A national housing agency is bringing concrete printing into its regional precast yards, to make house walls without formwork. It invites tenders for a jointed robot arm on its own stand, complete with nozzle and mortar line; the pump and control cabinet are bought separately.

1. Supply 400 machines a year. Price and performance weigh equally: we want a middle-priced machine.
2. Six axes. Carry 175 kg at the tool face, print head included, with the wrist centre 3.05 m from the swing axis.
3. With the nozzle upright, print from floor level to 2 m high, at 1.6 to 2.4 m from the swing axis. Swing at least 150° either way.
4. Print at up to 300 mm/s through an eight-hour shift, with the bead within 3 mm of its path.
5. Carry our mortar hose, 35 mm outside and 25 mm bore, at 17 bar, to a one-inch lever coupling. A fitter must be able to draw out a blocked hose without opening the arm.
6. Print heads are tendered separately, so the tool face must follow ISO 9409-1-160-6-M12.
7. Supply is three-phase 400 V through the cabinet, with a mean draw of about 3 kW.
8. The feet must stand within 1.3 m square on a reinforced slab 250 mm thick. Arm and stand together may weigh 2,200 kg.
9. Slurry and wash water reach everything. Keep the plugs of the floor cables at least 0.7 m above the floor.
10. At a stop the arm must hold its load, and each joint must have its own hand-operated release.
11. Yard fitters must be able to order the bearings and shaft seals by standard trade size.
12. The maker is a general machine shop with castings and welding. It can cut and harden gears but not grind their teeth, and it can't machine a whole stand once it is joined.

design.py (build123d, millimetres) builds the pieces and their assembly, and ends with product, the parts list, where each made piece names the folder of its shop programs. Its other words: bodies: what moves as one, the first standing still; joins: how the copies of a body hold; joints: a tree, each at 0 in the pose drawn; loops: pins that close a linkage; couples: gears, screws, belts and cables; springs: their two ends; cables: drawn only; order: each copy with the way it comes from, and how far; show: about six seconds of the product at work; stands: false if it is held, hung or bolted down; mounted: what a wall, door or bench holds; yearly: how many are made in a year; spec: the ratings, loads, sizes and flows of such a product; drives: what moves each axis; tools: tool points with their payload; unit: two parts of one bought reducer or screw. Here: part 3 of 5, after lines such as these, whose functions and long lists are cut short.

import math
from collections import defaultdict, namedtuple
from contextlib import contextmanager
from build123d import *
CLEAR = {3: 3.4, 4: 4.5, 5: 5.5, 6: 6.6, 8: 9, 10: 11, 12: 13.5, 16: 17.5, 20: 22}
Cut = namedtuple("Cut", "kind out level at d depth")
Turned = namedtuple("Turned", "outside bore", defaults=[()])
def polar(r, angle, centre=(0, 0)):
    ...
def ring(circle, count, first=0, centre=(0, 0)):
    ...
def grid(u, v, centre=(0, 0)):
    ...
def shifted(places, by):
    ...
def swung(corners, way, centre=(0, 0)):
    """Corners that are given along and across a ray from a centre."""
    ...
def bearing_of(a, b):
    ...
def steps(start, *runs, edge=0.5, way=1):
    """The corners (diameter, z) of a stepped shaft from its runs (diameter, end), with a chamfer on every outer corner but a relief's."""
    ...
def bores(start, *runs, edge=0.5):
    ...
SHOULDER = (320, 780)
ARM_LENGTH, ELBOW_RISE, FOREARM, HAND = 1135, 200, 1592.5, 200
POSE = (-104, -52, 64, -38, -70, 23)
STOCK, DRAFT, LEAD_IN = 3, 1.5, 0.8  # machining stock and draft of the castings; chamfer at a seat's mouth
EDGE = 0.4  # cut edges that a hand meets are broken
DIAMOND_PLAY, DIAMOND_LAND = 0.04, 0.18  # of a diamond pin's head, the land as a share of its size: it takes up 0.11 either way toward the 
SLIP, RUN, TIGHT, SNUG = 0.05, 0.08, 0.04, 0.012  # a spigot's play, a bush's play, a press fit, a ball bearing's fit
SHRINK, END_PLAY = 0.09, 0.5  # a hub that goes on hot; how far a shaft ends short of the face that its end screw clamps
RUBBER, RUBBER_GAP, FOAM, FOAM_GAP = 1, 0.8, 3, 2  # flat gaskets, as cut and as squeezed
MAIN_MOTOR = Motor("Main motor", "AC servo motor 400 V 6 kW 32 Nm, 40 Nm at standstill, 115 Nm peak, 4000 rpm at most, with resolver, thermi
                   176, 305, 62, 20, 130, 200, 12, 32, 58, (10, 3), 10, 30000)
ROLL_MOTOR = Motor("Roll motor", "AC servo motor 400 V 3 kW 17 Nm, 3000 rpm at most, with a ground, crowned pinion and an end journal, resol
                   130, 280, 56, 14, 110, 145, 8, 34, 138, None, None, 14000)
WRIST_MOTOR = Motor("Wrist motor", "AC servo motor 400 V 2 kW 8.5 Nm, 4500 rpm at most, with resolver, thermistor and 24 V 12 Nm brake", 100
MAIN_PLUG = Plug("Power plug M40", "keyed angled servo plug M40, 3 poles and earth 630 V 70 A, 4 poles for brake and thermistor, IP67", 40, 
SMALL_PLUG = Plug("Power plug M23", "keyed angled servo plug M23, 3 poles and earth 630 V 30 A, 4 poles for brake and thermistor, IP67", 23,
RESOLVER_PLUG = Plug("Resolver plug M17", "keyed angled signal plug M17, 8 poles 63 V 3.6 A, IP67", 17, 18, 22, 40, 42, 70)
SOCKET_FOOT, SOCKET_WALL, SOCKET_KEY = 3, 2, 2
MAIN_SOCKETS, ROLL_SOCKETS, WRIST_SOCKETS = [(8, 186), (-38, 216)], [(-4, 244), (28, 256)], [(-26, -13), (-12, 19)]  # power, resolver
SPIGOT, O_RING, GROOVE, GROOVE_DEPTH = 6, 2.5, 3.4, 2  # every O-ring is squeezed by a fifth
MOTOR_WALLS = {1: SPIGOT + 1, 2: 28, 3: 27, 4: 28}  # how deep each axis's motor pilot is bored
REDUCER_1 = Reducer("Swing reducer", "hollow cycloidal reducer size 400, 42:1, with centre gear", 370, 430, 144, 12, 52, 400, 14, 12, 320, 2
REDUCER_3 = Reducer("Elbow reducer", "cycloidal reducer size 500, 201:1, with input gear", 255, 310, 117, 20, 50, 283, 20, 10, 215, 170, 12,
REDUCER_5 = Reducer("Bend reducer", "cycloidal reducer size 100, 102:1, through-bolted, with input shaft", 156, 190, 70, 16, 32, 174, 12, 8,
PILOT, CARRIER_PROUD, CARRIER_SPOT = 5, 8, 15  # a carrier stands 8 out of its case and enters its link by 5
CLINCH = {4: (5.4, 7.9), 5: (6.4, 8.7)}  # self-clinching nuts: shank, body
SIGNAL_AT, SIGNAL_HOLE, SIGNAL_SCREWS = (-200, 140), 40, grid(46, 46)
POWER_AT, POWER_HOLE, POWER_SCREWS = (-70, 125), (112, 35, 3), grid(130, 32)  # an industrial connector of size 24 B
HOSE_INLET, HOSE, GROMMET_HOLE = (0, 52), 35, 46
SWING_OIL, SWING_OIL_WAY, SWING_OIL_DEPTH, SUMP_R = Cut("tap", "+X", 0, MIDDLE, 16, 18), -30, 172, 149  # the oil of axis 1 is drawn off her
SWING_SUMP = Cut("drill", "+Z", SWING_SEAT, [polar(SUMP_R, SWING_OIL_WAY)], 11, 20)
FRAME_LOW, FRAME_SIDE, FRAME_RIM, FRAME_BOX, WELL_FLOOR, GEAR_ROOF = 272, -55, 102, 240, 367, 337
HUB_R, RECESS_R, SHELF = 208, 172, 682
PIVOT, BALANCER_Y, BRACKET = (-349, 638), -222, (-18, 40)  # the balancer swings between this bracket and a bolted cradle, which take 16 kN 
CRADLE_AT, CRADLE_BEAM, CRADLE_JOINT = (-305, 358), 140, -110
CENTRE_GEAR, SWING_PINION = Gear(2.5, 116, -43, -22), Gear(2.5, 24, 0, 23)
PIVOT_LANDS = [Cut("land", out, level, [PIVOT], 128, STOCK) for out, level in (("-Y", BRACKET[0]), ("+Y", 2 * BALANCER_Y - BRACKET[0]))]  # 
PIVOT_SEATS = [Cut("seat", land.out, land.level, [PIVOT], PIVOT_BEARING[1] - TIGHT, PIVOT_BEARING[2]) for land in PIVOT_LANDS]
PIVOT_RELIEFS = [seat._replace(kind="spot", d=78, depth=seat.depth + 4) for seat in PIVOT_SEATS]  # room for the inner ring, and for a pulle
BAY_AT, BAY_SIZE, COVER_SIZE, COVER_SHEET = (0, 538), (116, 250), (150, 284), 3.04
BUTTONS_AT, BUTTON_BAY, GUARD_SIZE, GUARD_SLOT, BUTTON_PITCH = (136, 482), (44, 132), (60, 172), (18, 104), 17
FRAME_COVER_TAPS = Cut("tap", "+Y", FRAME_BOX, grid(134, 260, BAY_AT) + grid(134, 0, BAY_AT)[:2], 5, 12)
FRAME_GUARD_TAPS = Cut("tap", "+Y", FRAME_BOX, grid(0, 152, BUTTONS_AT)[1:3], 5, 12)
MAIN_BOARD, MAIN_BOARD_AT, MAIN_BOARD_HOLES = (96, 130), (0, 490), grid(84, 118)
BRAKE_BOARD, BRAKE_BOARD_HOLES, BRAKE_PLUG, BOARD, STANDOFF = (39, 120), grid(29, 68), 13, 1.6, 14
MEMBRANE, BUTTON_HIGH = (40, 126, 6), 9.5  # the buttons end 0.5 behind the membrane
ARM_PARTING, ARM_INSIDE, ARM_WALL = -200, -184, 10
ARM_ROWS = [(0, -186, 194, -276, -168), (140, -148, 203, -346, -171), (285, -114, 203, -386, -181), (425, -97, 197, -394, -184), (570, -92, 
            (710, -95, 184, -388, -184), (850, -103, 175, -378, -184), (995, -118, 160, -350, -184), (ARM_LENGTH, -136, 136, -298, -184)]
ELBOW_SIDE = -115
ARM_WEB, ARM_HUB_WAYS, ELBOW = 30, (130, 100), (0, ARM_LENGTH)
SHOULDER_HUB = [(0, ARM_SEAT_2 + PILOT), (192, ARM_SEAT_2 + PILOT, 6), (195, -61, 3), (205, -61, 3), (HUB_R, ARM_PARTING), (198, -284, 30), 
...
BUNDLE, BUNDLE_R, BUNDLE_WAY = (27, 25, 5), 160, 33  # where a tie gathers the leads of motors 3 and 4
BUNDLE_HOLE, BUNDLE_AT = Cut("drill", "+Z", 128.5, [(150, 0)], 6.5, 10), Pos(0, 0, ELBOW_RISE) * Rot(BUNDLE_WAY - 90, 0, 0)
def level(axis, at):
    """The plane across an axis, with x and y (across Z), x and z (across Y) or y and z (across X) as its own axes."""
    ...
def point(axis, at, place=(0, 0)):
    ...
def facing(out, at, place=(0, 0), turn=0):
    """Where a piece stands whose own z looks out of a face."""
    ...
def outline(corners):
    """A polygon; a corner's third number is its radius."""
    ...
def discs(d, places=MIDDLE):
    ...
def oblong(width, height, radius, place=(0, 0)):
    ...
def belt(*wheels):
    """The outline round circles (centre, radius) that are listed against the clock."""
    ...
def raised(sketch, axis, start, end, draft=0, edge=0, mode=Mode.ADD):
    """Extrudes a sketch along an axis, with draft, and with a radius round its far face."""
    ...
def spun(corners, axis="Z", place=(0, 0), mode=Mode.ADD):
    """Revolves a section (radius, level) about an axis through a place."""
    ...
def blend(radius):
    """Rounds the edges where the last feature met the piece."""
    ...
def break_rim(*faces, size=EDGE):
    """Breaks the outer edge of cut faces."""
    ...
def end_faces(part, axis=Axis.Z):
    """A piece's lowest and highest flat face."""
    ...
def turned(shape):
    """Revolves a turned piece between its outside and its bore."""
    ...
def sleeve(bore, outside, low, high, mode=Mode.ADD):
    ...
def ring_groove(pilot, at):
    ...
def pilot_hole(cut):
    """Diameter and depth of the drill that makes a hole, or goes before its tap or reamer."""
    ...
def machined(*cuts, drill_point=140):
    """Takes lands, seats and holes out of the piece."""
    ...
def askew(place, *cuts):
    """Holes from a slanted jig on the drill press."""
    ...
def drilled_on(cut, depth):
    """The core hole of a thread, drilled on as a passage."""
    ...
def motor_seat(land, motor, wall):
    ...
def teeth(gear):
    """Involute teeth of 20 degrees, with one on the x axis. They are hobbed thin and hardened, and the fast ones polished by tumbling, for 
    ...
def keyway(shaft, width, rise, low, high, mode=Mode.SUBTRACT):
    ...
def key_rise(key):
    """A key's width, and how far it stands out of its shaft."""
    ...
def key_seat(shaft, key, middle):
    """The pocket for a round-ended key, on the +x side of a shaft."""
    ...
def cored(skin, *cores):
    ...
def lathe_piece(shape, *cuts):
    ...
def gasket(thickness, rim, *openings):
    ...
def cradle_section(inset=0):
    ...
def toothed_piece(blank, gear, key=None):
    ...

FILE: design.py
def make_button_guard():
    with BuildPart() as part:
        raised(oblong(*GUARD_SIZE, 26, BUTTONS_AT), "Y", 0, COVER_SHEET)
        raised(oblong(*GUARD_SLOT, 8, BUTTONS_AT), "Y", 0, COVER_SHEET, mode=Mode.SUBTRACT)
        for d, places in ((CLEAR[5], FRAME_GUARD_TAPS.at), (4.2, shifted(BRAKE_BOARD_HOLES, BUTTONS_AT))):
            raised(discs(d, places), "Y", 0, COVER_SHEET, mode=Mode.SUBTRACT)
    return part.part


def make_cover_gasket():
    return gasket(FOAM, oblong(*COVER_SIZE, 10, BAY_AT), oblong(*BAY_SIZE, 14, BAY_AT), discs(CLEAR[5], FRAME_COVER_TAPS.at))


def make_guard_gasket():
    return gasket(FOAM, oblong(*GUARD_SIZE, 26, BUTTONS_AT), oblong(*BUTTON_BAY, 8, BUTTONS_AT), discs(CLEAR[5], FRAME_GUARD_TAPS.at))


def make_button_membrane():
    return gasket(RUBBER, oblong(*MEMBRANE), discs(4.2, BRAKE_BOARD_HOLES))


def bare_board(size, holes):
    with BuildPart() as part:
        with BuildSketch():
            Rectangle(*size)
            with Locations(*holes):
                Circle(3.2 / 2, mode=Mode.SUBTRACT)
        extrude(amount=BOARD)
    return part.part


def make_measurement_board():
    return bare_board(MAIN_BOARD, MAIN_BOARD_HOLES)


def make_brake_board():
    return bare_board(BRAKE_BOARD, BRAKE_BOARD_HOLES)


# ================================================================ lower arm
def arm_beam(wall=0):
    """The box beam, widest at the parting and leaning in toward its outer face."""
    sections = []
    for z, rear, front, outer, inner in ARM_ROWS:
        lean, small = (inner - outer) / 14, max(inner - ARM_PARTING - wall, 5)
        sections.append(level("Z", z) * outline([(rear + lean + wall, outer + wall, 48 - wall), (front - lean - wall, outer + wall, 48 - wall),
                                                 (front - wall, inner - wall, small), (rear + wall, inner - wall, small)]))
    loft(sections)


def lug_outline(stop):
    """A stop lug as cast, with stock on its flanks."""
    corners = grid(LUG_LENGTH, LUG_WIDTH + 2 * STOCK + 1, (stop.radius, 0))
    return outline(swung([(*corner, 5) for corner in corners], stop.way, stop.centre))


def flank_paths(stop):
    """Where the cutter runs along each flank of a stop lug."""
    ends = stop.radius + LUG_LENGTH / 2 + FLANK_CUTTER / 2, stop.radius - DAMPER[0] / 2 - 1
    return [swung([(end, side * (LUG_WIDTH + FLANK_CUTTER) / 2) for end in ends], stop.way, stop.centre) for side in (1, -1)]


def lug_place(stop):
    """Between a lug's dampers: x runs away from the axis, and z across the lug."""
    return Pos(point("Y", stop.top - LUG_FLANK + 1 + DAMPER[1] / 2, polar(stop.radius, stop.way, stop.centre))) * Rot(0, -stop.way, 0)


LUG_TAPS = [Cut("tap", out, side * LUG_WIDTH / 2, DAMPER_SCREWS, 6, 14) for out, side in (("+Z", 1), ("-Z", -1))]


def arm_skin():
    with BuildPart() as part:
        arm_beam()
        spun(SHOULDER_HUB, "Y")
        spun(ELBOW_HUB, "Y", ELBOW)
        blend(5)
        with BuildPart():  # the balancer's ear and the plinth of the shoulder's stop lug
            ear = belt((EAR, 46), (polar(150, bearing_of((0, 0), EAR)), 90))
            raised(ear, "Y", ARM_PARTING, EAR_BACK, 2, 10)
            raised(discs(ARM_EAR_LAND.d - 6, [EAR]), "Y", ARM_PARTING, EAR_FACE - STOCK, 2)
            raised(outline(swung(LUG_PLINTH, STOP_2.way)), "Y", ARM_PARTING, FRAME_SIDE - 9, DRAFT, 4)
            raised(discs(2 * HUB_R - 16), "Y", 0, -300, mode=Mode.SUBTRACT)
        raised(lug_outline(STOP_2), "Y", FRAME_SIDE - 15, STOP_2.top + STOCK, DRAFT)
        raised(lug_outline(STOP_3), "Y", ARM_INSIDE - 5, STOP_3.top + STOCK, DRAFT)
        raised(discs(40, ARM_BOSSES), "Y", ARM_INSIDE - 5, ARM_BOSS_TAPS.level, 20, 3)
        blend(5)
    return part.part


def arm_core():
    with BuildPart() as part:
        arm_beam(ARM_WALL)
        raised(outline([(-250, 90), (250, 90), (250, ARM_LENGTH - 70), (-250, ARM_LENGTH - 70)]), "Y", 0, -500, mode=Mode.INTERSECT)
        raised(discs(2 * HUB_R + 4), "Y", 0, ARM_SPOTS_2.level - 8, mode=Mode.SUBTRACT)
        raised(discs(300, [ELBOW]), "Y", 0, ARM_SPOTS_3.level - 4, mode=Mode.SUBTRACT)
        raised(discs(26, TRUNK_CLAMPS), "Y", ARM_INSIDE, TRUNK_Y + CLAMP_BOSS, mode=Mode.SUBTRACT)  # seats of the trunk's clamps
        raised(discs(320), "Y", -430, ARM_SPOTS_2.level, 0, 12)  # the rooms for the bolt rings
        raised(discs(224, [ELBOW]), "Y", -430, ARM_SPOTS_3.level, 0, 10)
        spun([(0, -208), (190, -208, 10), (184, -270, 18), (0, -270)], "Y")
        spun([(0, -252), (144, -252, 10), (141, -299, 16), (0, -299)], "Y", ELBOW)
        raised(discs(ARM_HUB_WAYS[0]), "Y", -250, -125)
        raised(discs(ARM_HUB_WAYS[1], [ELBOW]), "Y", -250, -190)
        raised(discs(REDUCER_3.body + 9, [ELBOW]), "Y", -125, ARM_PILOT_3.level, 0, 3)
        with BuildSketch(mode=Mode.PRIVATE) as openings, Locations(*ARM_OPENINGS):
            SlotOverall(*OPENING, rotation=90)
        raised(openings.sketch, "Y", -250, -150)
        raised(oblong(*ARM_WINDOW, 8, WINDOW_AT), "X", 100, 230)
    return part.part


def make_lower_arm():
    with BuildPart() as part:
        cored(arm_skin(), arm_core())
        machined(ARM_PILOT_2, ARM_PILOT_3, ARM_SPOTS_2, ARM_SPOTS_3, ARM_HOLES_2, ARM_HOLES_3)
        machined(ARM_EAR_LAND, ARM_EAR_SEAT, ARM_EAR_HOLE, ARM_BOSS_TAPS, ARM_CLAMP_HOLES, *ARM_HOLD_TAPS, ARM_HOLD_HOLES, *ARM_LUG_LANDS)
        machined(*[hole._replace(kind="drill", depth=pilot_hole(hole)[1]) for hole in (ARM_DOWEL, *ARM_ZEROS)], drill_point=118)  # reamed down to the drill's point
        for place, mark in ARM_MARKS:
            askew(place, mark)
        for stop in (STOP_2, STOP_3):
            for path in flank_paths(stop):
                raised(belt(*[(end, FLANK_CUTTER / 2) for end in path]), "Y", stop.top + 1, stop.top - LUG_FLANK, mode=Mode.SUBTRACT)
            askew(lug_place(stop), *LUG_TAPS)
    return part.part

# ================================================================ balancer
def can_skin():
    with BuildPart() as part:
        spun(CAN_SECTION, "X")
        for side in (1, -1):  # the trunnions' pads
            spun([(0, side * 120), (68, side * 120), (58, side * (CAN_PAD + STOCK)), (0, side * (CAN_PAD + STOCK))], "Y")
            blend(12)
    return part.part


def can_core():
    bore, boss, hole, mouth = CAN_R - CAN_WALL, CAN_NOSE + 1 - CAN_BUSH_SEAT.depth, CAN_BUSH_SEAT.d / 2 - 4, CAN_RECESS.d / 2 - STOCK
    seats = [corner for k, spring in enumerate(NEST) for r in [spring.outer / 2 + SPRING_PLAY]
             for corner in ((r, CAN_FRONT + (k - 1) * SPRING_STEP, 3), (r, CAN_FRONT + k * SPRING_STEP, SPRING_PLAY))]
    rough, run_out = CAN_BORE.d / 2 - STOCK, CAN_BACK + CAN_BORE.depth
    with BuildPart() as part:
        spun([(0, CAN_BACK - 70), (rough, CAN_BACK - 70), (rough, run_out - 10), (bore, run_out - 2), (bore, CAN_FRONT - 2 * SPRING_STEP), *seats, (54, seats[-1][1], 5), (36, boss, 3), (hole, boss),
              (hole, CAN_NOSE + STOCK), (mouth, CAN_NOSE + STOCK, 3), (mouth, CAN_FACE + 50), (0, CAN_FACE + 50)], "X")
    return part.part


def make_balancer_housing():
    with BuildPart() as part:
        cored(can_skin(), can_core())
        split(bisect_by=level("X", CAN_BACK))
        machined(CAN_RECESS, CAN_BUSH_SEAT, CAN_BORE, CAN_TAPS, *CAN_LANDS, *CAN_PILOTS, *CAN_PAD_TAPS, *CAN_VENTS)
    return part.part


def cap_outline():
    with BuildSketch() as sketch:
        Circle(CAN_RIM / 2)
        with Locations(*CAN_TAPS.at):
            Circle(CLEAR[10] / 2, mode=Mode.SUBTRACT)
    return sketch.sketch


def make_balancer_cap():
    with BuildPart() as part:
        extrude(cap_outline(), CAP_THICK)
        break_rim(*end_faces(part))
    return part.part


def make_trunnion():
    return lathe_piece(TRUNNION, TRUNNION_SPOTS, TRUNNION_HOLES)


def cradle_skin():
    with BuildPart() as part:
        for beam_end, cheek_side, boss_end in ((CRADLE_JOINT + STOCK, CHEEK_Y + CHEEK / 2, PIVOT_LANDS[1].level + STOCK), (CHEEK_Y - 28, CHEEK_Y - CHEEK / 2, CHEEK_Y - 28)):
            raised(cradle_section(-6), "Y", CHEEK_Y, beam_end, 1)
            raised(outline(CRADLE_CHEEK), "Y", CHEEK_Y, cheek_side, DRAFT, 3)
            raised(discs(CHEEK_BOSS, [PIVOT]), "Y", CHEEK_Y, boss_end, DRAFT, 2.5)
    return part.part


def cradle_core():
    with BuildPart() as part:
        raised(cradle_section(CRADLE_WALL - 6.5), "Y", CHEEK_Y - 40, CRADLE_SPOTS.level, 1, 4)
        raised(discs(36, [CRADLE_AT]), "Y", CRADLE_SPOTS.level, CRADLE_JOINT + 30)
    return part.part


def make_balancer_cradle():
    with BuildPart() as part:
        cored(cradle_skin(), cradle_core())
        split(bisect_by=level("Y", CRADLE_JOINT))
        machined(PIVOT_LANDS[1], PIVOT_SEATS[1], PIVOT_RELIEFS[1], CRADLE_HOLES, CRADLE_SPOTS, CRADLE_DOWELS, CRADLE_HOLD_TAPS)
        machined(CRADLE_NIPPLE, drilled_on(CRADLE_NIPPLE, CRADLE_GREASE_WAY))
    return part.part


def make_rod_bush():
    return lathe_piece(ROD_BUSH)


def make_balancer_rod():
    return lathe_piece(ROD)


def make_spring_plate():
    return lathe_piece(PISTON, PISTON_TAP, PISTON_VENTS)


def eye_outline():
    return belt(((0, 0), EYE_R), ((4 - EYE_LENGTH, 21), 4), ((4 - EYE_LENGTH, -21), 4))


def make_rod_eye():
    with BuildPart() as part:
        raised(eye_outline(), "Z", 0, EYE_THICK)
        machined(EYE_BORE, EYE_SEAT, EYE_TAP)
    return part.part


def make_ear_spacer():
    return lathe_piece(EAR_SPACER)


def make_ear_pin():
    return lathe_piece(EAR_PIN, EAR_PIN_TAP, EAR_PIN_NIPPLE, drilled_on(EAR_PIN_NIPPLE, EAR_GREASE_WAY), EAR_PIN_OUTLET)


EAR_NOW = polar(EAR_R, bearing_of(SHOULDER, PIVOT) - POSE[1], SHOULDER)
ROD_REACH = math.dist(PIVOT, EAR_NOW)
SPRING_SEAT = ROD_REACH - EYE_LENGTH - ROD_LENGTH - 3 * SPRING_STEP


def coil(spring):
    with BuildPart() as part:
        sleeve(spring.outer - 2 * spring.wire, spring.outer, 0, CAN_FRONT - SPRING_SEAT)
    return part.part


def make_outer_spring():
    return coil(OUTER_SPRING)


def make_middle_spring():
    return coil(MIDDLE_SPRING)


def make_inner_spring():
    return coil(INNER_SPRING)


# ================================================================ elbow housing
def case_outline(inset=0):
    return belt((ROLL, CASE_R - inset), *[(corner, CASE_CORNER_R - inset) for corner in CASE_CORNERS])


def housing_skin():
    with BuildPart() as part:
        raised(case_outline(), "X", CASE_BACK - 6, CASE_FRONT, 0, 32)
        raised(outline([(CASE_BACK - 2, 10), (CASE_FRONT - 5, 10), (CASE_FRONT - 1, ELBOW_RISE), (CASE_FRONT - 5, 390), (CASE_BACK - 2, 390), (CASE_BACK - 5.5, ELBOW_RISE)]),
               "Y", -200, 400, mode=Mode.INTERSECT)
        spun(BARREL, "X", ROLL)
        spun(LUG_SWEEP, "Y", mode=Mode.SUBTRACT)
        for z in (108, ELBOW_RISE + 10):  # pad for the hose ring
            raised(oblong(48, 60, 8, (ELBOW_RING[0], HOUSING_RING_LAND.level - 26)), "Z", ELBOW_RISE, z, DRAFT, 4)
        for z in (ELBOW_RISE - 4, ELBOW_RISE + 16):  # rib from the barrel to motor 4
            raised(outline(CASE_RIB), "Z", ELBOW_RISE, z, 3)
        raised(outline(CASE_LEDGE), "Z", ELBOW_RISE, LEDGE_TOP, DRAFT)
        spun([(0, -100), (42, -100), (33, HOUSING_CLIP_LAND.level - 2), (0, HOUSING_CLIP_LAND.level - STOCK)], "Y", HOUSING_CLIP_LAND.at[0])
        raised(oblong(44, 24, 8, (-14, -88)), "Z", -150, -204, 3, 4)  # calibration lug
        for way, side in HOUSING_STOPS:
            raised(outline(swung([(along, side * across, radius) for along, across, radius in HOUSING_LUG], way)), "Y", -100, -CASE_R)
        with BuildPart():  # the plate between reducer 3 and its motor
            raised(outline(HUB_PLATE), "Y", -130, -55)
            raised(outline([(-117, -170), (-68, -170), (-62, ELBOW_RISE), (-123.5, ELBOW_RISE)]), "X", -230, 230, mode=Mode.INTERSECT)
        for x in (-140, 140):
            with BuildPart():
                raised(outline(GUSSET), "X", x - 20, x + 20)
                raised(outline([(x - 7, -110, 5), (x + 7, -110, 5), (x + 14, 130), (x - 14, 130)]), "Y", -100, 100, mode=Mode.INTERSECT)
        raised(outline([(-124, -200), (124, -200), (116, 108, 12), (-116, 108, 12)]), "Y", HOUSING_MOTOR_3.level + HOUSING_MOTOR_3.depth, 150, mode=Mode.SUBTRACT)  # room for motor 3
    return part.part


def housing_cores():
    front, rear = FRONT_BEARING[1] / 2 - STOCK, REAR_BEARING[1] / 2 - STOCK
    with BuildPart() as part:
        raised(case_outline(CASE_WALL), "X", CASE_BACK - 60, CASE_FLOOR, 0, 4)
        spun([(0, CASE_FLOOR - 5), (rear, CASE_FLOOR - 5), (rear, -161), (86, -161), (86, -140), (78, -125), (78, 125), (98, 160), (98, 175), (front, 175),
              (front, BARREL_FRONT + 60), (0, BARREL_FRONT + 60)], "X", ROLL)
        with BuildPart():  # the barrel's hollow, clear of reducer 3 and its motor
            spun([(0, -142), (122, -142, 16), (115, 112, 16), (0, 112)], "X", ROLL)
            raised(outline([(130, 120), (-50, 120, 20), (-84, 160, 20), (-88, 215, 20), (-130, 235), (-130, 330), (130, 330)]), "X", -150, 150, mode=Mode.INTERSECT)
        raised(case_outline(11), "X", CASE_BACK + 24, CASE_FLOOR - 6, 0, 4)
    with BuildPart() as hub:
        raised(discs(REDUCER_3.body - 2 * STOCK), "Y", ELBOW_SIDE - 30, ELBOW_SIDE + HOUSING_PILOT_3.depth - STOCK, 0, 3)
    return part.part, hub.part


def make_elbow_housing():
    with BuildPart() as part:
        cored(housing_skin(), *housing_cores())
        split(bisect_by=level("X", CASE_BACK))
        machined(HOUSING_LAND_3, HOUSING_PILOT_3, HOUSING_TAPS_3, HOUSING_OIL_ROOMS, HOUSING_ZERO, HOUSING_CLIP_LAND, HOUSING_CLIP_TAPS, HOUSING_LIFT_TAPS, drilled_on(HOUSING_LIFT_TAPS, HUB_PLATE_HOLES))
        motor_seat(HOUSING_MOTOR_3, MAIN_MOTOR, MOTOR_WALLS[3])
        machined(HOUSING_DRAIN_SPOT, HOUSING_DRAIN, drilled_on(HOUSING_DRAIN, HUB_PLATE_HOLES), HOUSING_RING_LAND, HOUSING_RING_TAPS, HOUSING_NOSE, HOUSING_SEAL, HOUSING_FRONT_SEAT, HOUSING_OIL)
        motor_seat(HOUSING_MOTOR_4, ROLL_MOTOR, MOTOR_WALLS[4])
        machined(HOUSING_REAR_SEAT, HOUSING_LAY_SEAT, HOUSING_LAY_RELIEF, HOUSING_COVER_TAPS, HOUSING_DOWELS, HOUSING_LEVEL, HOUSING_MARK)
        askew(LEAD_TAP_AT, LEAD_TAP)
        askew(BUNDLE_AT, BUNDLE_HOLE)
        askew(BARREL_MARK_AT, BARREL_MARK)
        for place, taps in CASE_TAPS:
            askew(place, taps)
    return part.part


def gear_cover_skin():
    parting = COVER_SKIN - GEAR_COVER
    with BuildPart() as part:
        raised(case_outline(), "X", parting, STOCK, DRAFT)
        raised(case_outline(), "X", parting, -GEAR_COVER, DRAFT, 7)
        raised(case_outline(CASE_WALL + 2), "X", STOCK, parting, 5, 4, Mode.SUBTRACT)
        raised(discs(150, [ROLL]), "X", parting, STOCK, 5)
        for land in GEAR_COVER_LANDS:
            raised(discs(land.d - 4, land.at), "X", parting, land.level + STOCK, 5)
        raised(belt(*COVER_BOSSES), "X", -GEAR_COVER, 1 - COVER_PAD, 5, 4)
        raised(discs(GEAR_COVER_CAP_LAND.d - 3, [ROLL]), "X", 1 - COVER_PAD, -COVER_PAD - STOCK, 5)
        spun([(0, STOCK), (56, STOCK), (55, parting), (56, -COVER_PAD - STOCK), (0, -COVER_PAD - STOCK)], "X", ROLL, Mode.SUBTRACT)
    return part.part


def dowel_slot(more=0):
    return belt(*[(end, GEAR_COVER_SLOT.d / 2 + more) for end in GEAR_COVER_SLOT.at])


def make_gear_cover():
    with BuildPart() as part:
        add(gear_cover_skin())
        split(bisect_by=level("X", 0), keep=Keep.BOTTOM)
        break_rim(part.faces().group_by(Axis.X)[-1].sort_by(SortBy.AREA)[-1])
        machined(*GEAR_COVER_LANDS, GEAR_COVER_CAP_LAND, GEAR_COVER_CAP_TAPS)
        machined(GEAR_COVER_SEAL, GEAR_COVER_PINION_SEAT, GEAR_COVER_LAY_SEAT, GEAR_COVER_LAY_RELIEF, GEAR_COVER_HOLES, GEAR_COVER_SPOTS, GEAR_COVER_DOWEL, GEAR_COVER_OIL)
        raised(dowel_slot(), "X", 0, -GEAR_COVER_SLOT.depth, mode=Mode.SUBTRACT)
        raised(dowel_slot(EDGE + 1), "X", 1, -EDGE - 1, 45, mode=Mode.SUBTRACT)
    return part.part


def make_gear_gasket():
    return gasket(RUBBER, case_outline(), case_outline(CASE_WALL), discs(CLEAR[6], CASE_SCREWS), discs(HOUSING_DOWELS.d + 0.5, CASE_DOWELS))


def make_layshaft():
    with BuildPart() as part:
        add(toothed_piece(LAYSHAFT, LAY_PINION))
        key_seat(LAY_SEAT, LAY_KEY, LAY_KEY_AT)
    return part.part


def make_lay_wheel():
    return toothed_piece(LAY_WHEEL_BLANK, LAY_WHEEL, key_rise(LAY_KEY))


def make_tube_wheel():
    with BuildPart() as part:
        add(toothed_piece(TUBE_WHEEL_BLANK, TUBE_WHEEL, key_rise(TUBE_KEY)))
        machined(WHEEL_PULLER_TAPS, drill_point=118)
    return part.part


# ================================================================ forearm, along its own z
def tube_core():
    with BuildPart() as part:
        spun([(0, TUBE_CORE[0][1]), *TUBE_CORE, (0, TUBE_CORE[-1][1])])
    return part.part


def make_forearm_tube():
    with BuildPart() as part:
        turned(Turned(TUBE_PROFILE + COLLAR_PROFILE))
        add(tube_core(), mode=Mode.SUBTRACT)
        machined(TUBE_PILOT, TUBE_TAPS, TUBE_DOWEL, TUBE_MARK)
        askew(TUBE_DOT_AT, TUBE_DOT)
        key_seat(WHEEL_SEAT, TUBE_KEY, TUBE_KEY_AT)
    return part.part


def extender_end():
    """One end of the extender from its spigot to the barrel: (radius, distance from the joint face)."""
    spigot = (COLLAR_PILOT - 3 * SLIP) / 2
    return [(spigot - LEAD_IN, -PILOT), (spigot, LEAD_IN - PILOT), (spigot, 0), (COLLAR_D / 2, 0), (COLLAR_D / 2, COLLAR - 7), (COLLAR_D / 2 - 5, COLLAR), (95, COLLAR), (95, COLLAR + 6), (EXTENDER_D / 2, COLLAR + 22)]


def extender_core():
    r, mouth, ledge, end = EXTENDER_BORE / 2, EXTENDER_MOUTH / 2, EXTENDER_LEDGE / 2, EXTENDER + 20
    with BuildPart() as part:
        spun([(0, -20), (mouth, -20), (mouth, 16), (r, 26), (r, EXTENDER - 26), (ledge, EXTENDER - 16), (ledge, end), (0, end)])
    return part.part


def make_extender():
    end = [(0, -PILOT), *extender_end()]
    with BuildPart() as part:
        spun(end + [(r, EXTENDER - z) for r, z in end[::-1]])
        add(extender_core(), mode=Mode.SUBTRACT)
        machined(EXTENDER_SEAT, *EXTENDER_HOLES, *EXTENDER_DOWELS)
    return part.part


def make_tube_cap():
    return lathe_piece(TUBE_CAP, TUBE_CAP_HOLES, TUBE_CAP_TAPS)


def make_bulkhead():
    return lathe_piece(BULKHEAD, BULKHEAD_TAPS)


def make_cable_liner():
    with BuildPart() as part:
        sleeve(LINER_BORE, LINER_D, LINER_BACK, BULKHEAD_AT)
    return part.part


# ================================================================ wrist
def fork_outline(inset=0):
    return belt(((0, 0), FORK_R - inset), (MOTOR_5, FORK_REAR_R - inset))


def fork_skin():
    gap = [(FORK_THROAT - 3.5, -FORK_GAP / 2 - 3.5, 88), (200, -FORK_GAP / 2 - 3.5), (200, FORK_GAP / 2 + 3.5), (FORK_THROAT - 3.5, FORK_GAP / 2 + 3.5, 88)]
    with BuildPart() as part:
        loft([level("Y", y) * fork_outline(inset) for y, inset in ((FORK_RIGHT - STOCK, 0.3), (0, -7), (FORK_LEFT + STOCK, 0.3))])  # crowned across
        with BuildPart(mode=Mode.SUBTRACT):
            for side in (1, -1):
                raised(outline(gap), "Z", side * 134, 0, DRAFT)
        blend(12)
        spun(FORK_NECK, "X")
        blend(20)
        for side in (1, -1):  # pad in the throat, and calibration lug on the nose
            raised(oblong(24, 76, 5, (FORK_THROAT - 2, 0)), "Z", 0, side * 32, DRAFT, 3)
            raised(oblong(30, 22, 6, (FORK_R + 5, 128)), "Z", 0, side * 12, DRAFT, 4)
    return part.part


def fork_cores():
    with BuildPart() as gears:
        raised(fork_outline(FORK_RIM), "Y", FORK_RIGHT - 50, GEAR_FLOOR, 0, 3)
        raised(discs(REDUCER_5.body - 2 * STOCK), "Y", FORK_RIGHT, GEAR_FLOOR + 16, 0, 3)
        raised(discs(44, grid(0, 96, (FORK_THROAT + 6, 0))[1:3]), "Y", FORK_RIGHT, -104, 0, 12)  # this and the pockets on the left thin the throat's corners
    with BuildPart() as cables:
        raised(fork_outline(FORK_RIM), "Y", FORK_LEFT + 50, CABLE_FLOOR, 0, 3)
        raised(discs(137, [MOTOR_5]), "Y", FORK_LEFT, FORK_MOTOR_LAND.level + STOCK, 0, 6)
        raised(belt((MOTOR_5, 68), *[((FORK_THROAT - 40, z), 16) for z in (-56, 56)]), "Y", FORK_LEFT, FORK_MOTOR_LAND.level + 12, 0, 6)
        raised(oblong(80, 140, 20, (FORK_THROAT - 10, 0)), "Y", FORK_LEFT, 106, 0, 12)
        raised(oblong(150, 120, 58), "X", FORK_BACK - 50, MOTOR_5[0])
        raised(discs(COLLAR_PILOT - 2 * STOCK), "X", FORK_BACK - 50, FORK_BACK + 62, 0, 12)
    return gears.part, cables.part

def make_wrist_fork():
    with BuildPart() as part:
        cored(fork_skin(), *fork_cores())
        split(bisect_by=level("Y", FORK_LEFT))
        split(bisect_by=level("Y", FORK_RIGHT), keep=Keep.BOTTOM)
        machined(FORK_FACE, FORK_PILOT, FORK_TAPS, FORK_DOWEL, FORK_PAD_TAPS, *FORK_OIL, *FORK_COVER_TAPS)
        machined(FORK_LAND_5, FORK_PILOT_5, FORK_TAPS_5, FORK_MOTOR_SPOTS, FORK_MOTOR_HOLES)
        machined(FORK_IDLER_LANDS, FORK_IDLER_SEATS, *FORK_IDLER_TAPS, FORK_LEAD_TAP)
        machined(FORK_MOTOR_LAND, FORK_MOTOR_SEAT, FORK_JOURNAL_LAND, FORK_JOURNAL_SEAT, FORK_JOURNAL_TAPS, FORK_MARK)
    return part.part


def wrist_cover_skin(kind):
    high = WRIST_COVERS[kind]
    with BuildPart() as part:
        raised(fork_outline(-0.5), "Z", high - 8, -STOCK, DRAFT)
        raised(fork_outline(-0.5), "Z", high - 8, high, DRAFT, 7)
        raised(fork_outline(FORK_RIM), "Z", -STOCK, high - 8, 3, 4, Mode.SUBTRACT)
    return part.part


def wrist_cover(kind):
    with BuildPart() as part:
        add(wrist_cover_skin(kind))
        split(bisect_by=Plane.XY)
        break_rim(end_faces(part)[0])
        machined(WRIST_COVER_HOLES, WRIST_COVER_SPOTS[kind], WRIST_COVER_TAPS[kind], WRIST_COVER_JACKS[kind])
    return part.part


def make_wrist_gear_cover():
    return wrist_cover("gear")


def make_wrist_cable_cover():
    return wrist_cover("cable")


def make_wrist_gasket():
    return gasket(RUBBER, fork_outline(), fork_outline(FORK_RIM), discs(CLEAR[6], FORK_SCREWS))


def make_bend_pinion():
    return toothed_piece(BEND_PINION_BLANK, BEND_PINION, WRIST_MOTOR.key)


def make_bend_idler():
    with BuildPart() as part:
        add(toothed_piece(BEND_IDLER_BLANK, BEND_IDLER))
        machined(IDLER_TAPS)
    return part.part


def make_bend_wheel():
    return toothed_piece(BEND_WHEEL_BLANK, BEND_WHEEL, WRIST_MOTOR.key)


def make_idler_pin():
    return lathe_piece(IDLER_PIN, IDLER_PIN_TAP, IDLER_PIN_HOLES)


def make_tilt_journal():
    return lathe_piece(JOURNAL, JOURNAL_HOLES)


def tilt_skin():
    with BuildPart() as part:
        raised(oblong(TILT_BOX, TILT_BOX, 14), "X", TILT_BACK - 5, 30)
        with BuildPart(mode=Mode.INTERSECT):
            for side in (1, -1):
                raised(oblong(200, TILT_BOX - 0.5, 2.5, (TILT_BACK + 95.5, 0)), "Z", 0, side * 90, 1)
        spun([(0, TILT_RIGHT - STOCK), (TILT_R - 4, TILT_RIGHT - STOCK), (TILT_R, TILT_RIGHT + 8, 10), (TILT_R, TILT_LEFT - 8, 10), (TILT_R - 4, TILT_LEFT + STOCK), (0, TILT_LEFT + STOCK)], "Y")
        spun([(0, 0), (88, 0), (95, 50, 40), (96, TILT_FRONT + STOCK), (0, TILT_FRONT + STOCK)], "X")
    return part.part


def tilt_core():
    with BuildPart() as part:
        raised(oblong(TILT_ROOM, TILT_ROOM, 55), "X", TILT_BACK - 50, 10)
        raised(discs(TILT_ROOM - 2), "X", 0, TILT_MOTOR_LAND.level - STOCK, 0, 6)
        raised(discs(WRIST_MOTOR.spigot - 2 * STOCK), "X", 0, TILT_FRONT + 50)
        raised(discs(TILT_CABLE_WAY.d - 2 * STOCK), "Y", 0, TILT_LEFT + 50)
    return part.part


def make_tilt_body():
    with BuildPart() as part:
        cored(tilt_skin(), tilt_core())
        machined(*TILT_LANDS, TILT_PILOT_5, TILT_TAPS_5, TILT_BEARING, TILT_CABLE_WAY, TILT_MOTOR_LAND, TILT_COVER_TAPS)
        machined(TILT_PILOT_6, TILT_MOTOR_SEAT, TILT_TAPS_6, TILT_MOTOR_SPOTS, TILT_MOTOR_HOLES)
        (width, angle), r, mouth = RING_LEAD_IN, TILT_MOTOR_SEAT.d / 2, TILT_MOTOR_LAND.level
        spun([(0, mouth), (r + width, mouth), (r, foot := mouth + width / math.tan(math.radians(angle))), (0, foot)], "X", mode=Mode.SUBTRACT)
        machined(TILT_DOWEL, *TILT_MARKS)
        askew(TILT_OIL_AT, *TILT_OIL, *[drilled_on(port, TILT_OIL_DEPTH) for port in TILT_OIL])
    return part.part


def hood_skin():
    with BuildPart() as part:
        raised(oblong(TILT_BOX - 2, TILT_BOX - 2, 12), "Z", -STOCK, HOOD_FLANGE, DRAFT)
        raised(oblong(HOOD, HOOD, 40), "Z", 0, HOOD_HEIGHT, 2, 12)
    return part.part


def hood_core():
    with BuildPart() as part:
        raised(oblong(HOOD - 2 * HOOD_WALL + 2, HOOD - 2 * HOOD_WALL + 2, 36), "Z", -30, HOOD_HEIGHT - HOOD_WALL, 2, 7)
    return part.part


def make_motor_hood():
    with BuildPart() as part:
        cored(hood_skin(), hood_core())
        split(bisect_by=Plane.XY)
        machined(HOOD_HOLES, HOOD_SPOTS)
    return part.part


def make_tool_flange():
    return lathe_piece(TOOL_FLANGE, FLANGE_SPOTS, FLANGE_HOLES, FLANGE_TAPS, FLANGE_DOWEL, FLANGE_CLOCK, FLANGE_MARK)


# ================================================================ print head and hose guides
def make_head_plate():
    with BuildPart() as part:
        raised(oblong(*HEAD_PLATE, 6, HEAD_AT), "Z", 0, HEAD_THICK)
        break_rim(*end_faces(part))
        raised(discs(FLANGE_RECESS - SLIP), "Z", 0, -PILOT)
        chamfer(part.edges().group_by(Axis.Z)[0], LEAD_IN)
        machined(HEAD_SPOTS, HEAD_HOLES, HEAD_TAPS, HEAD_CORNER_TAPS, HEAD_DOWEL)
    return part.part


def collar_outline():
    with BuildSketch() as sketch:
        Circle(BARREL_D / 2 + CLAMP_WALL)
        RectangleRounded(HEAD_ROWS + 24, CLAMP_EAR, 2)
        fillet(sketch.vertices().filter_by(lambda v: abs(v.X) < HEAD_ROWS / 2), 8)
    return sketch.sketch


def make_clamp_collar():
    with BuildPart() as part:
        raised(collar_outline(), "Z", 0, CLAMP_WIDTH)
        machined(CLAMP_SEAT, CLAMP_HOLES)
        raised(outline(grid(HEAD_ROWS, CLAMP_SLIT, (HEAD_ROWS / 2, 0))), "Z", 0, CLAMP_WIDTH, mode=Mode.SUBTRACT)
    return part.part


def make_clamp_spacer():
    return lathe_piece(CLAMP_SPACER)


def make_nozzle_barrel():
    return lathe_piece(NOZZLE_BARREL, BARREL_TAP)


def make_nozzle():
    return lathe_piece(NOZZLE)


def make_inlet_elbow():
    with BuildPart() as part:
        with BuildLine(Plane.XZ):
            FilletPolyline((0, PIPE_LOW), (0, PIPE_HIGH), (PIPE_END - PIPE_AT, PIPE_HIGH), radius=PIPE_BEND)
        with BuildSketch(level("Z", PIPE_LOW)):
            Circle(PIPE / 2)
            Circle(PIPE / 2 - PIPE_WALL, mode=Mode.SUBTRACT)
        sweep()
    return part.part


def make_ring_half():
    return lathe_piece(RING_HALF, RING_SPOTS, RING_HOLES)


def holder_outline():
    with BuildSketch() as sketch:
        add(outline([(0, 16), (-70, 16, 10), (-88, 40, 8), (-125, 40), (-125, -40), (-88, -40, 8), (-70, -16, 10), (0, -16)]))
        Circle(HOLDER_R)
        Circle(RING_EYE / 2, mode=Mode.SUBTRACT)
        add(discs(192, [(-RING_R, 0)]), mode=Mode.SUBTRACT)
        add(discs(CLEAR[10], HOLDER_BOLTS), mode=Mode.SUBTRACT)
    return sketch.sketch


def make_ring_holder():
    with BuildPart() as part:
        extrude(holder_outline(), HOLDER)
        machined(HOLDER_TAPS)
    return part.part


def hanger_outline():
    with BuildSketch() as sketch:
        add(belt(((0, 0), 30), ((0, HANGER_RISE + 16), 17)))
        Circle(HOLDER_R)
        Circle(RING_EYE / 2, mode=Mode.SUBTRACT)
        add(discs(CLEAR[8], shifted(HOUSING_RING_TAPS.at, [-v for v in ELBOW_RING])), mode=Mode.SUBTRACT)
    return sketch.sketch


def make_ring_hanger():
    with BuildPart() as part:
        extrude(hanger_outline(), HOLDER)
        machined(HOLDER_TAPS)
    return part.part


def make_harness_bracket():
    with BuildPart() as part:
        with BuildSketch():
            add(belt(((0, 0), 29), ((0, BREAKOUT_HIGH), 32)))
            add(discs(BREAKOUT_D, [(0, BREAKOUT_HIGH)]), mode=Mode.SUBTRACT)
            add(oblong(TRUNK_D + 1, 64, 1, (0, BREAKOUT_HIGH + 32)), mode=Mode.SUBTRACT)  # the trunk is laid in from above
            add(discs(CLEAR[8], shifted(HOUSING_CLIP_TAPS.at, [-v for v in HOUSING_CLIP_LAND.at[0]])), mode=Mode.SUBTRACT)
        extrude(amount=HOLDER)
    return part.part


# ================================================================ bought parts
CAP_HEADS = {3: (5.5, 2.5), 4: (7, 3), 5: (8.5, 4), 6: (10, 5), 8: (13, 6), 10: (16, 8), 12: (18, 10), 16: (24, 14)}  # ISO 4762: head, key


def hexagon(flats):
    with BuildSketch() as sketch:
        RegularPolygon(flats / 2, 6, major_radius=False)
    return sketch.sketch


def make_screw(d, length):
    head, key = CAP_HEADS[d]
    with BuildPart() as part:
        turned(Turned([(d, -length), (d, 0), (head, 0), (head, 0.9 * d), (head - 0.2 * d, d)]))
        raised(hexagon(key), "Z", d, 0.45 * d, mode=Mode.SUBTRACT)
    return part.part


def make_set_screw(d, length):
    with BuildPart() as part:
        sleeve(0, d, -length, 0)
        raised(hexagon(d / 2), "Z", 0, -d / 2, mode=Mode.SUBTRACT)
    return part.part


def make_base_bolt():
    with BuildPart() as part:
        raised(hexagon(36), "Z", 0, 15)
        sleeve(0, 24, -80, 0)
    return part.part


def make_anchor_nut():
    with BuildPart() as part:
        raised(hexagon(30), "Z", 0, 18)
        sleeve(0, 20, 0, 18, Mode.SUBTRACT)
    return part.part


def make_ring(bore, outside, high, low=0):
    """A washer, pin, stud, standoff, or a bearing inside a bought unit."""
    with BuildPart() as part:
        sleeve(bore, outside, low, high)
    return part.part


def make_diamond_pin(d):
    """A round shank that is pressed in, and a head that is relieved to two lands, which look along y."""
    land, waist = DIAMOND_LAND * d / 2, 0.4 * d
    with BuildPart() as part:
        turned(Turned(steps(0, (d + TIGHT, 10), (d - DIAMOND_PLAY, 20))))
        with PolarLocations(0, 2):
            raised(outline([(land, d / 2), (waist, 0), (land, -d / 2), (d, -d / 2), (d, d / 2)]), "Z", 10, 20, mode=Mode.SUBTRACT)
    return part.part


def raceway(bearing, tapered, play=0):
    """Where a bearing's rings meet; rollers are drawn as part of the inner ring, and balls as part of the outer"""
    bore, outside, width = bearing
    middle, shoulder, rise = (bore + outside) / 2 + play, bore + 0.32 * (outside - bore) + play, (outside - bore) / 8
    if tapered:
        return [(middle - rise, 0), (middle + rise, width)]
    return [(shoulder, 0), (shoulder, 0.3 * width), (shoulder - rise, width / 2), (shoulder, 0.7 * width), (shoulder, width)]


def make_outer_ring(bearing, tapered=False):
    return lathe_piece(Turned([(bearing[1], 0), bearing[1:]], raceway(bearing, tapered, 0.1)))


def make_inner_ring(bearing, tapered=False):
    return lathe_piece(Turned(raceway(bearing, tapered), [(bearing[0], 0), bearing[::2]]))


def make_roller_outer_ring():
    (_, outside, width), (track, _, lip) = LAY_BEARING, LAY_RACEWAY
    return lathe_piece(Turned(steps(0, (outside, width)), bores(0, (44, lip), (track + 0.05, width - lip), (44, width), edge=0)))  # with its rollers


def make_roller_inner_ring():
    (bore, _, width), (track, rib, lip) = LAY_BEARING, LAY_RACEWAY
    return lathe_piece(Turned(steps(0, (rib, lip), (track, width)), bores(0, (bore, width))))


def make_lip_seal(shaft, outside, width, oversize=0.3):
    with BuildPart() as part:
        r, rim = shaft / 2, (outside + oversize) / 2  # lip and rubber rim are drawn free, to DIN 3760
        spun([(r + 0.5, 0), (r + 2.5, 0), (r + 2.5, width - 2), (rim - 2, width - 2), (rim - 2, 0), (rim, 0), (rim, width), (r + 0.3, width), (r - 0.6, 0.3 * width)])
    return part.part


def make_key(key):
    with BuildPart() as part:
        with BuildSketch(Plane.YZ):
            SlotOverall(key[2], key[0], rotation=90)
        extrude(amount=key[1])
    return part.part


def make_locknut():
    with BuildPart() as part:  # its locking screw is left off
        sleeve(LOCKNUT_THREAD, 155, 0, LOCKNUT_WIDTH)
        with PolarLocations(155 / 2, 4):
            Box(10, 12, 2 * LOCKNUT_WIDTH, mode=Mode.SUBTRACT)
    return part.part


def make_guide_band():
    with BuildPart() as part:  # cut from strip, with a gap between its ends
        sleeve(BAND_SEAT, BAND_SEAT + 2 * BAND_THICK, BAND_AT, BAND_AT + BAND_WIDTH)
        keyway(BAND_SEAT, 10, 2 * BAND_THICK, BAND_AT, BAND_AT + BAND_WIDTH)
    return part.part


def make_clinch_nut(d):
    with BuildPart() as part:
        sleeve(d, CLINCH[d][0], -0.9, 0)
        sleeve(d, CLINCH[d][1], 0, 2)
    return part.part


def make_earth_terminal():
    with BuildPart() as part:  # DIN 46234, 6-6
        raised(belt(((0, 0), 5.5), ((13, 0), 3)), "Z", 0, 1)
        raised(discs(6, [(0, 3.2)]), "X", 10, 16)
        sleeve(0, 6.5, 0, 1, Mode.SUBTRACT)
    return part.part


def make_grease_nipple():
    with BuildPart() as part:  # DIN 71412 A
        spun([(0, -6), (3, -6), (3, 4), (2.3, 5), (2.3, 7), (3.25, 8, 1), (2, 10.5), (0, 10.5)])
        raised(hexagon(7), "Z", 0.8, 3.8)
    return part.part


def make_oil_plug(d):
    with BuildPart() as part:
        spun([(0, -12), (d / 2, -12), (d / 2, 0), (d / 2 + 2.5, 0), (d / 2 + 2.5, 3), (d / 2 + 5, 3), (d / 2 + 5, 26, 3), (0, 26)])
        raised(hexagon(d + 10), "Z", 3, 11)
    return part.part


def make_breather():
    with BuildPart() as part:
        spun([(0, -12), (6, -12), (6, 9), (10, 9), (10, 16, 3), (0, 16)])
        raised(hexagon(17), "Z", 0, 7)
    return part.part


def make_damper():
    with BuildPart() as part:
        raised(oblong(*DAMPER[:2], 5), "Z", 0, DAMPER[2], 0, 2)
        machined(Cut("spot", "+Z", DAMPER[2], DAMPER_SCREWS, 11, DAMPER[2] - DAMPER_SOLE), Cut("drill", "+Z", DAMPER_SOLE, DAMPER_SCREWS, CLEAR[6], DAMPER_SOLE + 1))
    return part.part


def lead_bores(leads, centre):
    """A bore for each lead, in a grommet that looks along +y."""
    for d, (x, z) in leads.values():
        raised(discs(d, [(x - centre[0], centre[1] - z)]), "Z", -30, 30, mode=Mode.SUBTRACT)


def make_grommet(hole, sheet, proud, leads, centre=(0, 0)):
    with BuildPart() as part:
        turned(Turned([(hole + 4, -sheet - 3), (hole + 4, -sheet), (hole, -sheet), (hole, 0), (hole + 10, 0), (hole + 6, proud)]))
        lead_bores(leads, centre)
    return part.part


def make_sealing_insert(way, leads):
    with BuildPart() as part:
        turned(Turned(steps(-12, (way.d + 0.6, 0), edge=1)))
        lead_bores(leads, way.at[0])
    return part.part


def make_socket():
    with BuildPart() as part:  # with the floor cable's plug in it
        raised(oblong(58, 58, 5), "Z", 0, 4)
        spun([(0, -18), (SIGNAL_HOLE / 2 - 0.5, -18), (SIGNAL_HOLE / 2 - 0.5, 14), (24, 14), (24, 36), (19, 38), (19, 62), (12, 76), (0, 76)])
        machined(Cut("drill", "+Z", 4, SIGNAL_SCREWS, CLEAR[4], 5))
    return part.part


def make_power_socket():
    with BuildPart() as part:  # with the floor cable's hood on it
        raised(oblong(142, 45, 4), "Z", 0, 4)
        raised(oblong(POWER_HOLE[0] - 2, POWER_HOLE[1] - 2, 3), "Z", 0, -18)
        raised(oblong(120, 43, 6), "Z", 4, 62, 2, 5)
        raised(hexagon(30), "Z", 62, 76)
        machined(Cut("drill", "+Z", 4, POWER_SCREWS, CLEAR[4], 5))
    return part.part


def keyed_insert(plug, play=0):
    """The contact carrier of a plug, with the slot for its socket's key."""
    r = plug.thread / 2 - SOCKET_WALL
    with BuildSketch() as sketch:
        Circle(r - play)
        with Locations((r, 0)):
            Rectangle(2 * (SOCKET_KEY + play), SOCKET_KEY + 2 * play, mode=Mode.SUBTRACT)
    return sketch.sketch


def make_motor_plug(plug):
    low, nut, shell = SOCKET_FOOT + 1, plug.socket + 8, plug.d / 2 - 2
    with BuildPart() as part:  # its coupling nut turns on the shell, and is drawn as one with it
        spun([(plug.thread / 2, low), (plug.d / 2, low, 1), (plug.d / 2, nut, 1), (shell, nut), (shell, plug.high + shell + 2, 2.5), (0, plug.high + shell + 2), (0, plug.socket), (plug.thread / 2, plug.socket)])
        raised(keyed_insert(plug, 0.1), "Z", plug.socket, low + 1)
        raised(discs(2 * shell - 2, [(0, plug.high)]), "X", 0, plug.reach - 10)
        raised(Pos(0, plug.high) * hexagon(2 * shell - 1), "X", plug.reach - 10, plug.reach)  # the gland's nut
    return part.part


def make_lead_clamp(leads):
    length, high = LEAD_CLAMP
    with BuildPart() as part:  # its two halves are drawn as one
        raised(oblong(length, 2 * max(leads.values()) + 18, 3), "Z", 0, high)
        for name, aside in leads.items():
            raised(discs(WRIST_LEADS[name][0], [(-aside, high / 2)]), "X", -length, length, mode=Mode.SUBTRACT)
        sleeve(0, CLEAR[LEAD_TAP.d], 0, high, Mode.SUBTRACT)
    return part.part


def make_cable_entry():
    with BuildPart() as part:  # frame and grommets are drawn as one
        with BuildSketch():
            RectangleRounded(*ENTRY[:2], 4)
            add(discs(CLEAR[5], ENTRY_SCREWS), mode=Mode.SUBTRACT)
            for d, place in WRIST_LEADS.values():
                add(discs(d, [place]), mode=Mode.SUBTRACT)
        extrude(amount=ENTRY[2])
    return part.part


def strapped_leads():
    """Where the two leads of motor 6 lie on its cover, and their radii."""
    return [((WRIST_MOTOR.side / 2 + r, across), r) for name, (_, across) in zip(FORK_CLAMP, WRIST_SOCKETS) for r in [WRIST_LEADS[name][0] / 2]]


def make_lead_strap():
    held = strapped_leads() + [(corner, 8) for corner in ring((WRIST_MOTOR.side - 16) / math.cos(math.pi / 8), 8, 22.5)[1:-1]]
    with BuildPart() as part:  # its head is left off
        raised(belt(*[(centre, r + 1.8) for centre, r in held]), "Z", 0, 7.6)
        raised(belt(*held), "Z", 0, 7.6, mode=Mode.SUBTRACT)
    return part.part


def make_lead_tie():
    (width, height, radius), middle = BUNDLE, (0, BUNDLE_R - BUNDLE_HOLE.level)
    with BuildPart() as part:
        raised(oblong(width + 5, height + 5, radius + 2.5, middle), "Y", -5, 5)
        raised(oblong(7, 10, 1), "Z", 0, middle[1])
        sleeve(0, BUNDLE_HOLE.d + 0.2, -8, 0)
        raised(oblong(*BUNDLE, middle), "Y", -5, 5, mode=Mode.SUBTRACT)
    return part.part


def make_eared_box(size, screws, d):
    """A battery pack or splice box with an ear at each end."""
    with BuildPart() as part:
        raised(oblong(*size[:2], 5), "Z", 0, size[2], 0, 2)
        raised(belt(*[(place, d + 3) for place in screws]), "Z", 0, 5)
        machined(Cut("drill", "+Z", 5, screws, d, 6))
    return part.part


def make_trunk_clamp():
    with BuildPart() as part:  # its boss looks along +z; hinge and catch are left off
        raised(discs(TRUNK_D + 8), "Y", -10, 10)
        raised(hexagon(13), "Z", TRUNK_D / 2, CLAMP_BOSS)
        raised(discs(TRUNK_D), "Y", -10, 10, mode=Mode.SUBTRACT)
        sleeve(0, 8, 18, CLAMP_BOSS, Mode.SUBTRACT)
    return part.part


def make_breakout():
    with BuildPart() as part:
        spun([(0, -30), (BREAKOUT_D / 2 - 1, -30, 4), (BREAKOUT_D / 2 + 0.8, 0), (BREAKOUT_D / 2, 0), (BREAKOUT_D / 2, HOLDER), (25, HOLDER), (23, 42, 5), (0, 42)])
    return part.part


def make_cam_adapter():
    with BuildPart() as part:  # cam and groove, 1 inch, to A-A-59326
        turned(Turned([(44, -14), (44, 16), (36.7, 16), (36.7, 50)], [(PIPE + 0.2, -14), (PIPE + 0.2, 0), (25, 0), (25, 50)]))
        raised(hexagon(44), "Z", 2, 14)
        sleeve(0, 25, 0, 50, Mode.SUBTRACT)
    return part.part


def make_cam_coupler():
    with BuildPart() as part:
        turned(Turned([(52, 18), (52, 62), (40, 68), (40, 74), (36, 74), (36, 86), (28, 86), (28, 122)], [(36.8, 18), (36.8, 50), (25, 50), (25, 122)]))
        with PolarLocations(0, 2):  # the two levers
            raised(outline([(24, 24), (38, 24, 5), (38, 48, 10), (31, 100, 2), (25, 100, 2), (29, 50), (24, 46)]), "Y", -6, 6)
    return part.part


def make_hose_ferrule():
    with BuildPart() as part:  # unscrewed, it lets the bare hose be drawn out of its rings and its grommet
        turned(Turned(steps(74, (43, 122)), bores(74, (36, 88), (HOSE, 122), edge=0)))
    return part.part


def motor_levels(motor):
    """Where the front wall ends, the rear wall begins and ends, and the brake and the resolver end."""
    return [round(share * motor.length) for share in (0.09, 0.58, 0.64, 0.77, 0.86)]


def sockets(motor):
    """A motor's two plugs, and where each stands: at the rear of its side, or in the narrow wrist on its end."""
    if motor is WRIST_MOTOR:
        return [(plug, facing("+Z", motor.length, place)) for plug, place in zip((SMALL_PLUG, RESOLVER_PLUG), WRIST_SOCKETS)]
    power, places = (MAIN_PLUG, MAIN_SOCKETS) if motor is MAIN_MOTOR else (SMALL_PLUG, ROLL_SOCKETS)
    return [(plug, facing("+X", motor.side / 2, place, 90)) for plug, place in zip((power, RESOLVER_PLUG), places)]


def add_sockets(motor):
    for plug, place in sockets(motor):
        with BuildPart(mode=Mode.PRIVATE) as socket:
            turned(Turned(steps(-16, (plug.d, SOCKET_FOOT), (plug.thread, plug.socket))))
            raised(keyed_insert(plug), "Z", plug.socket, SOCKET_FOOT + 1, mode=Mode.SUBTRACT)
        add(place * socket.part)


def make_motor_housing(motor):
    front, wall, back, _, _ = motor_levels(motor)
    half, end, screws = motor.side / 2, motor.length - motor.cover, ring(motor.circle, 4, 45)
    with BuildSketch() as fluted:
        Rectangle(motor.side, motor.side)
        add(discs(0.3 * motor.side, ring(1.24 * motor.side, 4, 45)), mode=Mode.SUBTRACT)
    with BuildPart() as part:
        raised(oblong(motor.side, motor.side, 30 if motor is WRIST_MOTOR else 14), "Z", 0, motor.flange)
        raised(fluted.sketch, "Z", motor.flange, end)
        with PolarLocations(0, 4):  # a sunk panel on each side
            raised(oblong(0.4 * motor.side, 0.66 * end, 5, (0, 0.52 * end)), "X", half, half - 3, mode=Mode.SUBTRACT)
        if motor is MAIN_MOTOR:
            add_sockets(motor)
        sleeve(0, motor.spigot - SLIP, -SPIGOT, 0)
        ring_groove(motor.spigot, -SPIGOT / 2)
        sleeve(0, motor.shaft + 7, -SPIGOT, 0, Mode.SUBTRACT)
        sleeve(0, 2.2 * motor.shaft, 0, end, Mode.SUBTRACT)
        sleeve(0, 0.84 * motor.side, front, wall, Mode.SUBTRACT)
        sleeve(0, 0.84 * motor.side, back, end, Mode.SUBTRACT)
        machined(Cut("spot", "-Z", 0, screws, *((motor.screw, 12) if motor is WRIST_MOTOR else (CLEAR[motor.screw], motor.flange))))
    return part.part


def make_motor_cover(motor):
    start, screws = motor.length - motor.cover, ring(0.86 * motor.side, 4, 45)
    with BuildPart() as part:
        raised(outline([(*corner, 8) for corner in ring(motor.side / math.cos(math.pi / 8), 8, 22.5)]), "Z", start, motor.length, 0, 4)
        if motor is not MAIN_MOTOR:
            add_sockets(motor)
        sleeve(0, 0.84 * motor.side, start, motor.length - 5, Mode.SUBTRACT)
        raised(discs(0.05 * motor.side, screws), "Z", motor.length, motor.length - 3, mode=Mode.SUBTRACT)  # the sunk heads of its four screws
        raised(discs(0.038 * motor.side, screws), "Z", motor.length - 3, motor.length - 0.5)
    return part.part


def make_stator(motor):
    front, wall, *_ = motor_levels(motor)
    with BuildPart() as part:
        sleeve(0.5 * motor.side + 1, 0.84 * motor.side, front + 20, wall - 20)
        sleeve(0.56 * motor.side, 0.76 * motor.side, front + 4, wall - 4)
    return part.part


def make_motor_bearing(motor):
    return make_ring(motor.shaft + 6 + SLIP, 2.2 * motor.shaft, 12)


def make_brake(motor):
    _, _, back, brake, _ = motor_levels(motor)
    return make_ring(motor.shaft + 7, 0.78 * motor.side, brake, back)


def make_resolver(motor):
    *_, brake, resolver = motor_levels(motor)
    return make_ring(17, 52, resolver, brake)


def hub_seat(motor):
    """The shoulder that the end screw draws a pinion or input gear against."""
    return (SWING_PINION.high if motor is MAIN_MOTOR else BEND_PINION.high) - motor.reach

def make_rotor(motor):
    front, wall, _, brake, resolver = motor_levels(motor)
    with BuildPart() as part:
        tip, nose = (END_PLAY - motor.reach, [(motor.shaft + SNUG, hub_seat(motor))]) if motor.key else (-motor.reach, [(PINION_BEARING[0], ROLL_PINION.low), (18, ROLL_PINION.high + 8)])  # k6
        turned(Turned(steps(tip, *nose, (motor.shaft + 6, front + 20), (0.5 * motor.side, wall - 20), (motor.shaft + 6, brake - 1), (16, resolver), edge=0)))
        if motor.key:
            keyway(motor.shaft, *motor.key, 2 - motor.reach, hub_seat(motor) - 1, Mode.ADD)
            sleeve(0, motor.end_screw, tip, tip + 2 * motor.end_screw, Mode.SUBTRACT)
        else:
            chamfer(part.edges().sort_by(Axis.Z)[0], LEAD_IN)
            raised(teeth(ROLL_PINION), "Z", ROLL_PINION.low, ROLL_PINION.high)
    return part.part


def make_o_ring(pilot):
    with BuildPart() as part:
        Torus(pilot / 2 - GROOVE_DEPTH + O_RING / 2, O_RING / 2)
    return part.part


def case_ring(reducer):
    """Where the O-ring lies on a reducer's pilot, and the end that it goes on from."""
    return (reducer.rim_to + 5, "+Z") if reducer is REDUCER_5 else (reducer.rim_from - 5, "-Z")


def race(reducer):
    """Outside diameter and width of a reducer's main bearings, and the width of its seal."""
    return (reducer.body + reducer.carrier) / 2, round(0.2 * reducer.length), round(0.08 * reducer.length)


def make_reducer_case(reducer):
    outside, width, seal = race(reducer)
    end = reducer.length - CARRIER_PROUD
    with BuildPart() as part:
        turned(Turned(steps(0, (reducer.body - SLIP, reducer.rim_from), (reducer.rim, reducer.rim_to), (reducer.body - SLIP, end), edge=1),
                      bores(0, (outside, width), (reducer.carrier + 1, end - width - seal), (outside, end), edge=0)))
        ring_groove(reducer.body, case_ring(reducer)[0])
        if reducer is REDUCER_1:
            spun([(reducer.hollow / 2, -7), (outside / 2 + 8, -7), (outside / 2 + 8, 0), (outside / 2, 0), (outside / 2, -1), (reducer.hollow / 2, -1)])  # end shield
        machined(Cut("spot", "+Z", reducer.rim_to, ring(reducer.circle, reducer.count), CLEAR[reducer.screw], reducer.rim_to - reducer.rim_from))
    return part.part


def make_reducer_carrier(reducer):
    screws = ring(reducer.out_circle, reducer.out_count)
    with BuildPart() as part:
        turned(Turned(steps(0, (reducer.carrier - SLIP, reducer.length), edge=1)))
        sleeve(0, reducer.hollow, 0, reducer.length * (1 if reducer is REDUCER_1 else 0.8), Mode.SUBTRACT)
        if reducer is REDUCER_5:
            sleeve(0, 44, 29.9, 50.1, Mode.SUBTRACT)
            machined(Cut("spot", "-Z", 0, screws, 18, CARRIER_SPOT), Cut("spot", "-Z", 0, screws, CLEAR[reducer.out_screw], reducer.length))
        else:
            machined(Cut("spot", "+Z", reducer.length, screws, reducer.out_screw, 2 * reducer.out_screw))
        if reducer.dowel:
            machined(Cut("spot", "+Z", reducer.length, [reducer.dowel[1]], reducer.dowel[0], 11))
        if reducer is REDUCER_1:  # its oil way, from just over the seal
            with Locations(Rot(0, 0, -SWING_OIL_WAY)):
                machined(Cut("drill", "+Z", reducer.length, [(SUMP_R, 0)], SWING_SUMP.d, 32), Cut("spot", "+X", reducer.carrier / 2, [(0, reducer.length - 25)], 8, 11))
    return part.part


def make_main_bearing(reducer):
    return make_ring(reducer.carrier, *race(reducer)[:2])


def make_main_seal(reducer):
    return make_lip_seal(reducer.carrier - SLIP, race(reducer)[0], race(reducer)[2], 0)


def bolt_seat(motor):
    """Where the draw bolt bears in an input gear."""
    return -motor.reach - motor.end_screw


def make_input_gear(reducer, motor, gap):
    """It sits on the motor's shaft, whose flange is a gap away from the reducer."""
    tip = -gap - round(0.75 * reducer.length)
    with BuildPart() as part:
        turned(Turned(steps(tip, (reducer.hollow - 1, tip + 18), (reducer.hollow - 3, hub_seat(motor)))))
        sleeve(0, motor.shaft, -motor.reach - 1, hub_seat(motor), Mode.SUBTRACT)
        keyway(motor.shaft, motor.key[0], motor.key[1] + 0.3, -motor.reach - 1, hub_seat(motor))
        sleeve(0, CLEAR[motor.end_screw], tip, -motor.reach, Mode.SUBTRACT)
        sleeve(0, CAP_HEADS[motor.end_screw][0] + 2, tip, bolt_seat(motor), Mode.SUBTRACT)
    return part.part


def make_input_shaft():
    with BuildPart() as part:
        turned(Turned(steps(END_PLAY - 24, (WRIST_MOTOR.shaft + SNUG, -4), (REDUCER_5.hollow - 0.1, 30), (43, 50))))
        keyway(WRIST_MOTOR.shaft, *WRIST_MOTOR.key, -22, -5, Mode.ADD)
        sleeve(0, WRIST_MOTOR.end_screw, -24, END_PLAY - 12, Mode.SUBTRACT)
    return part.part
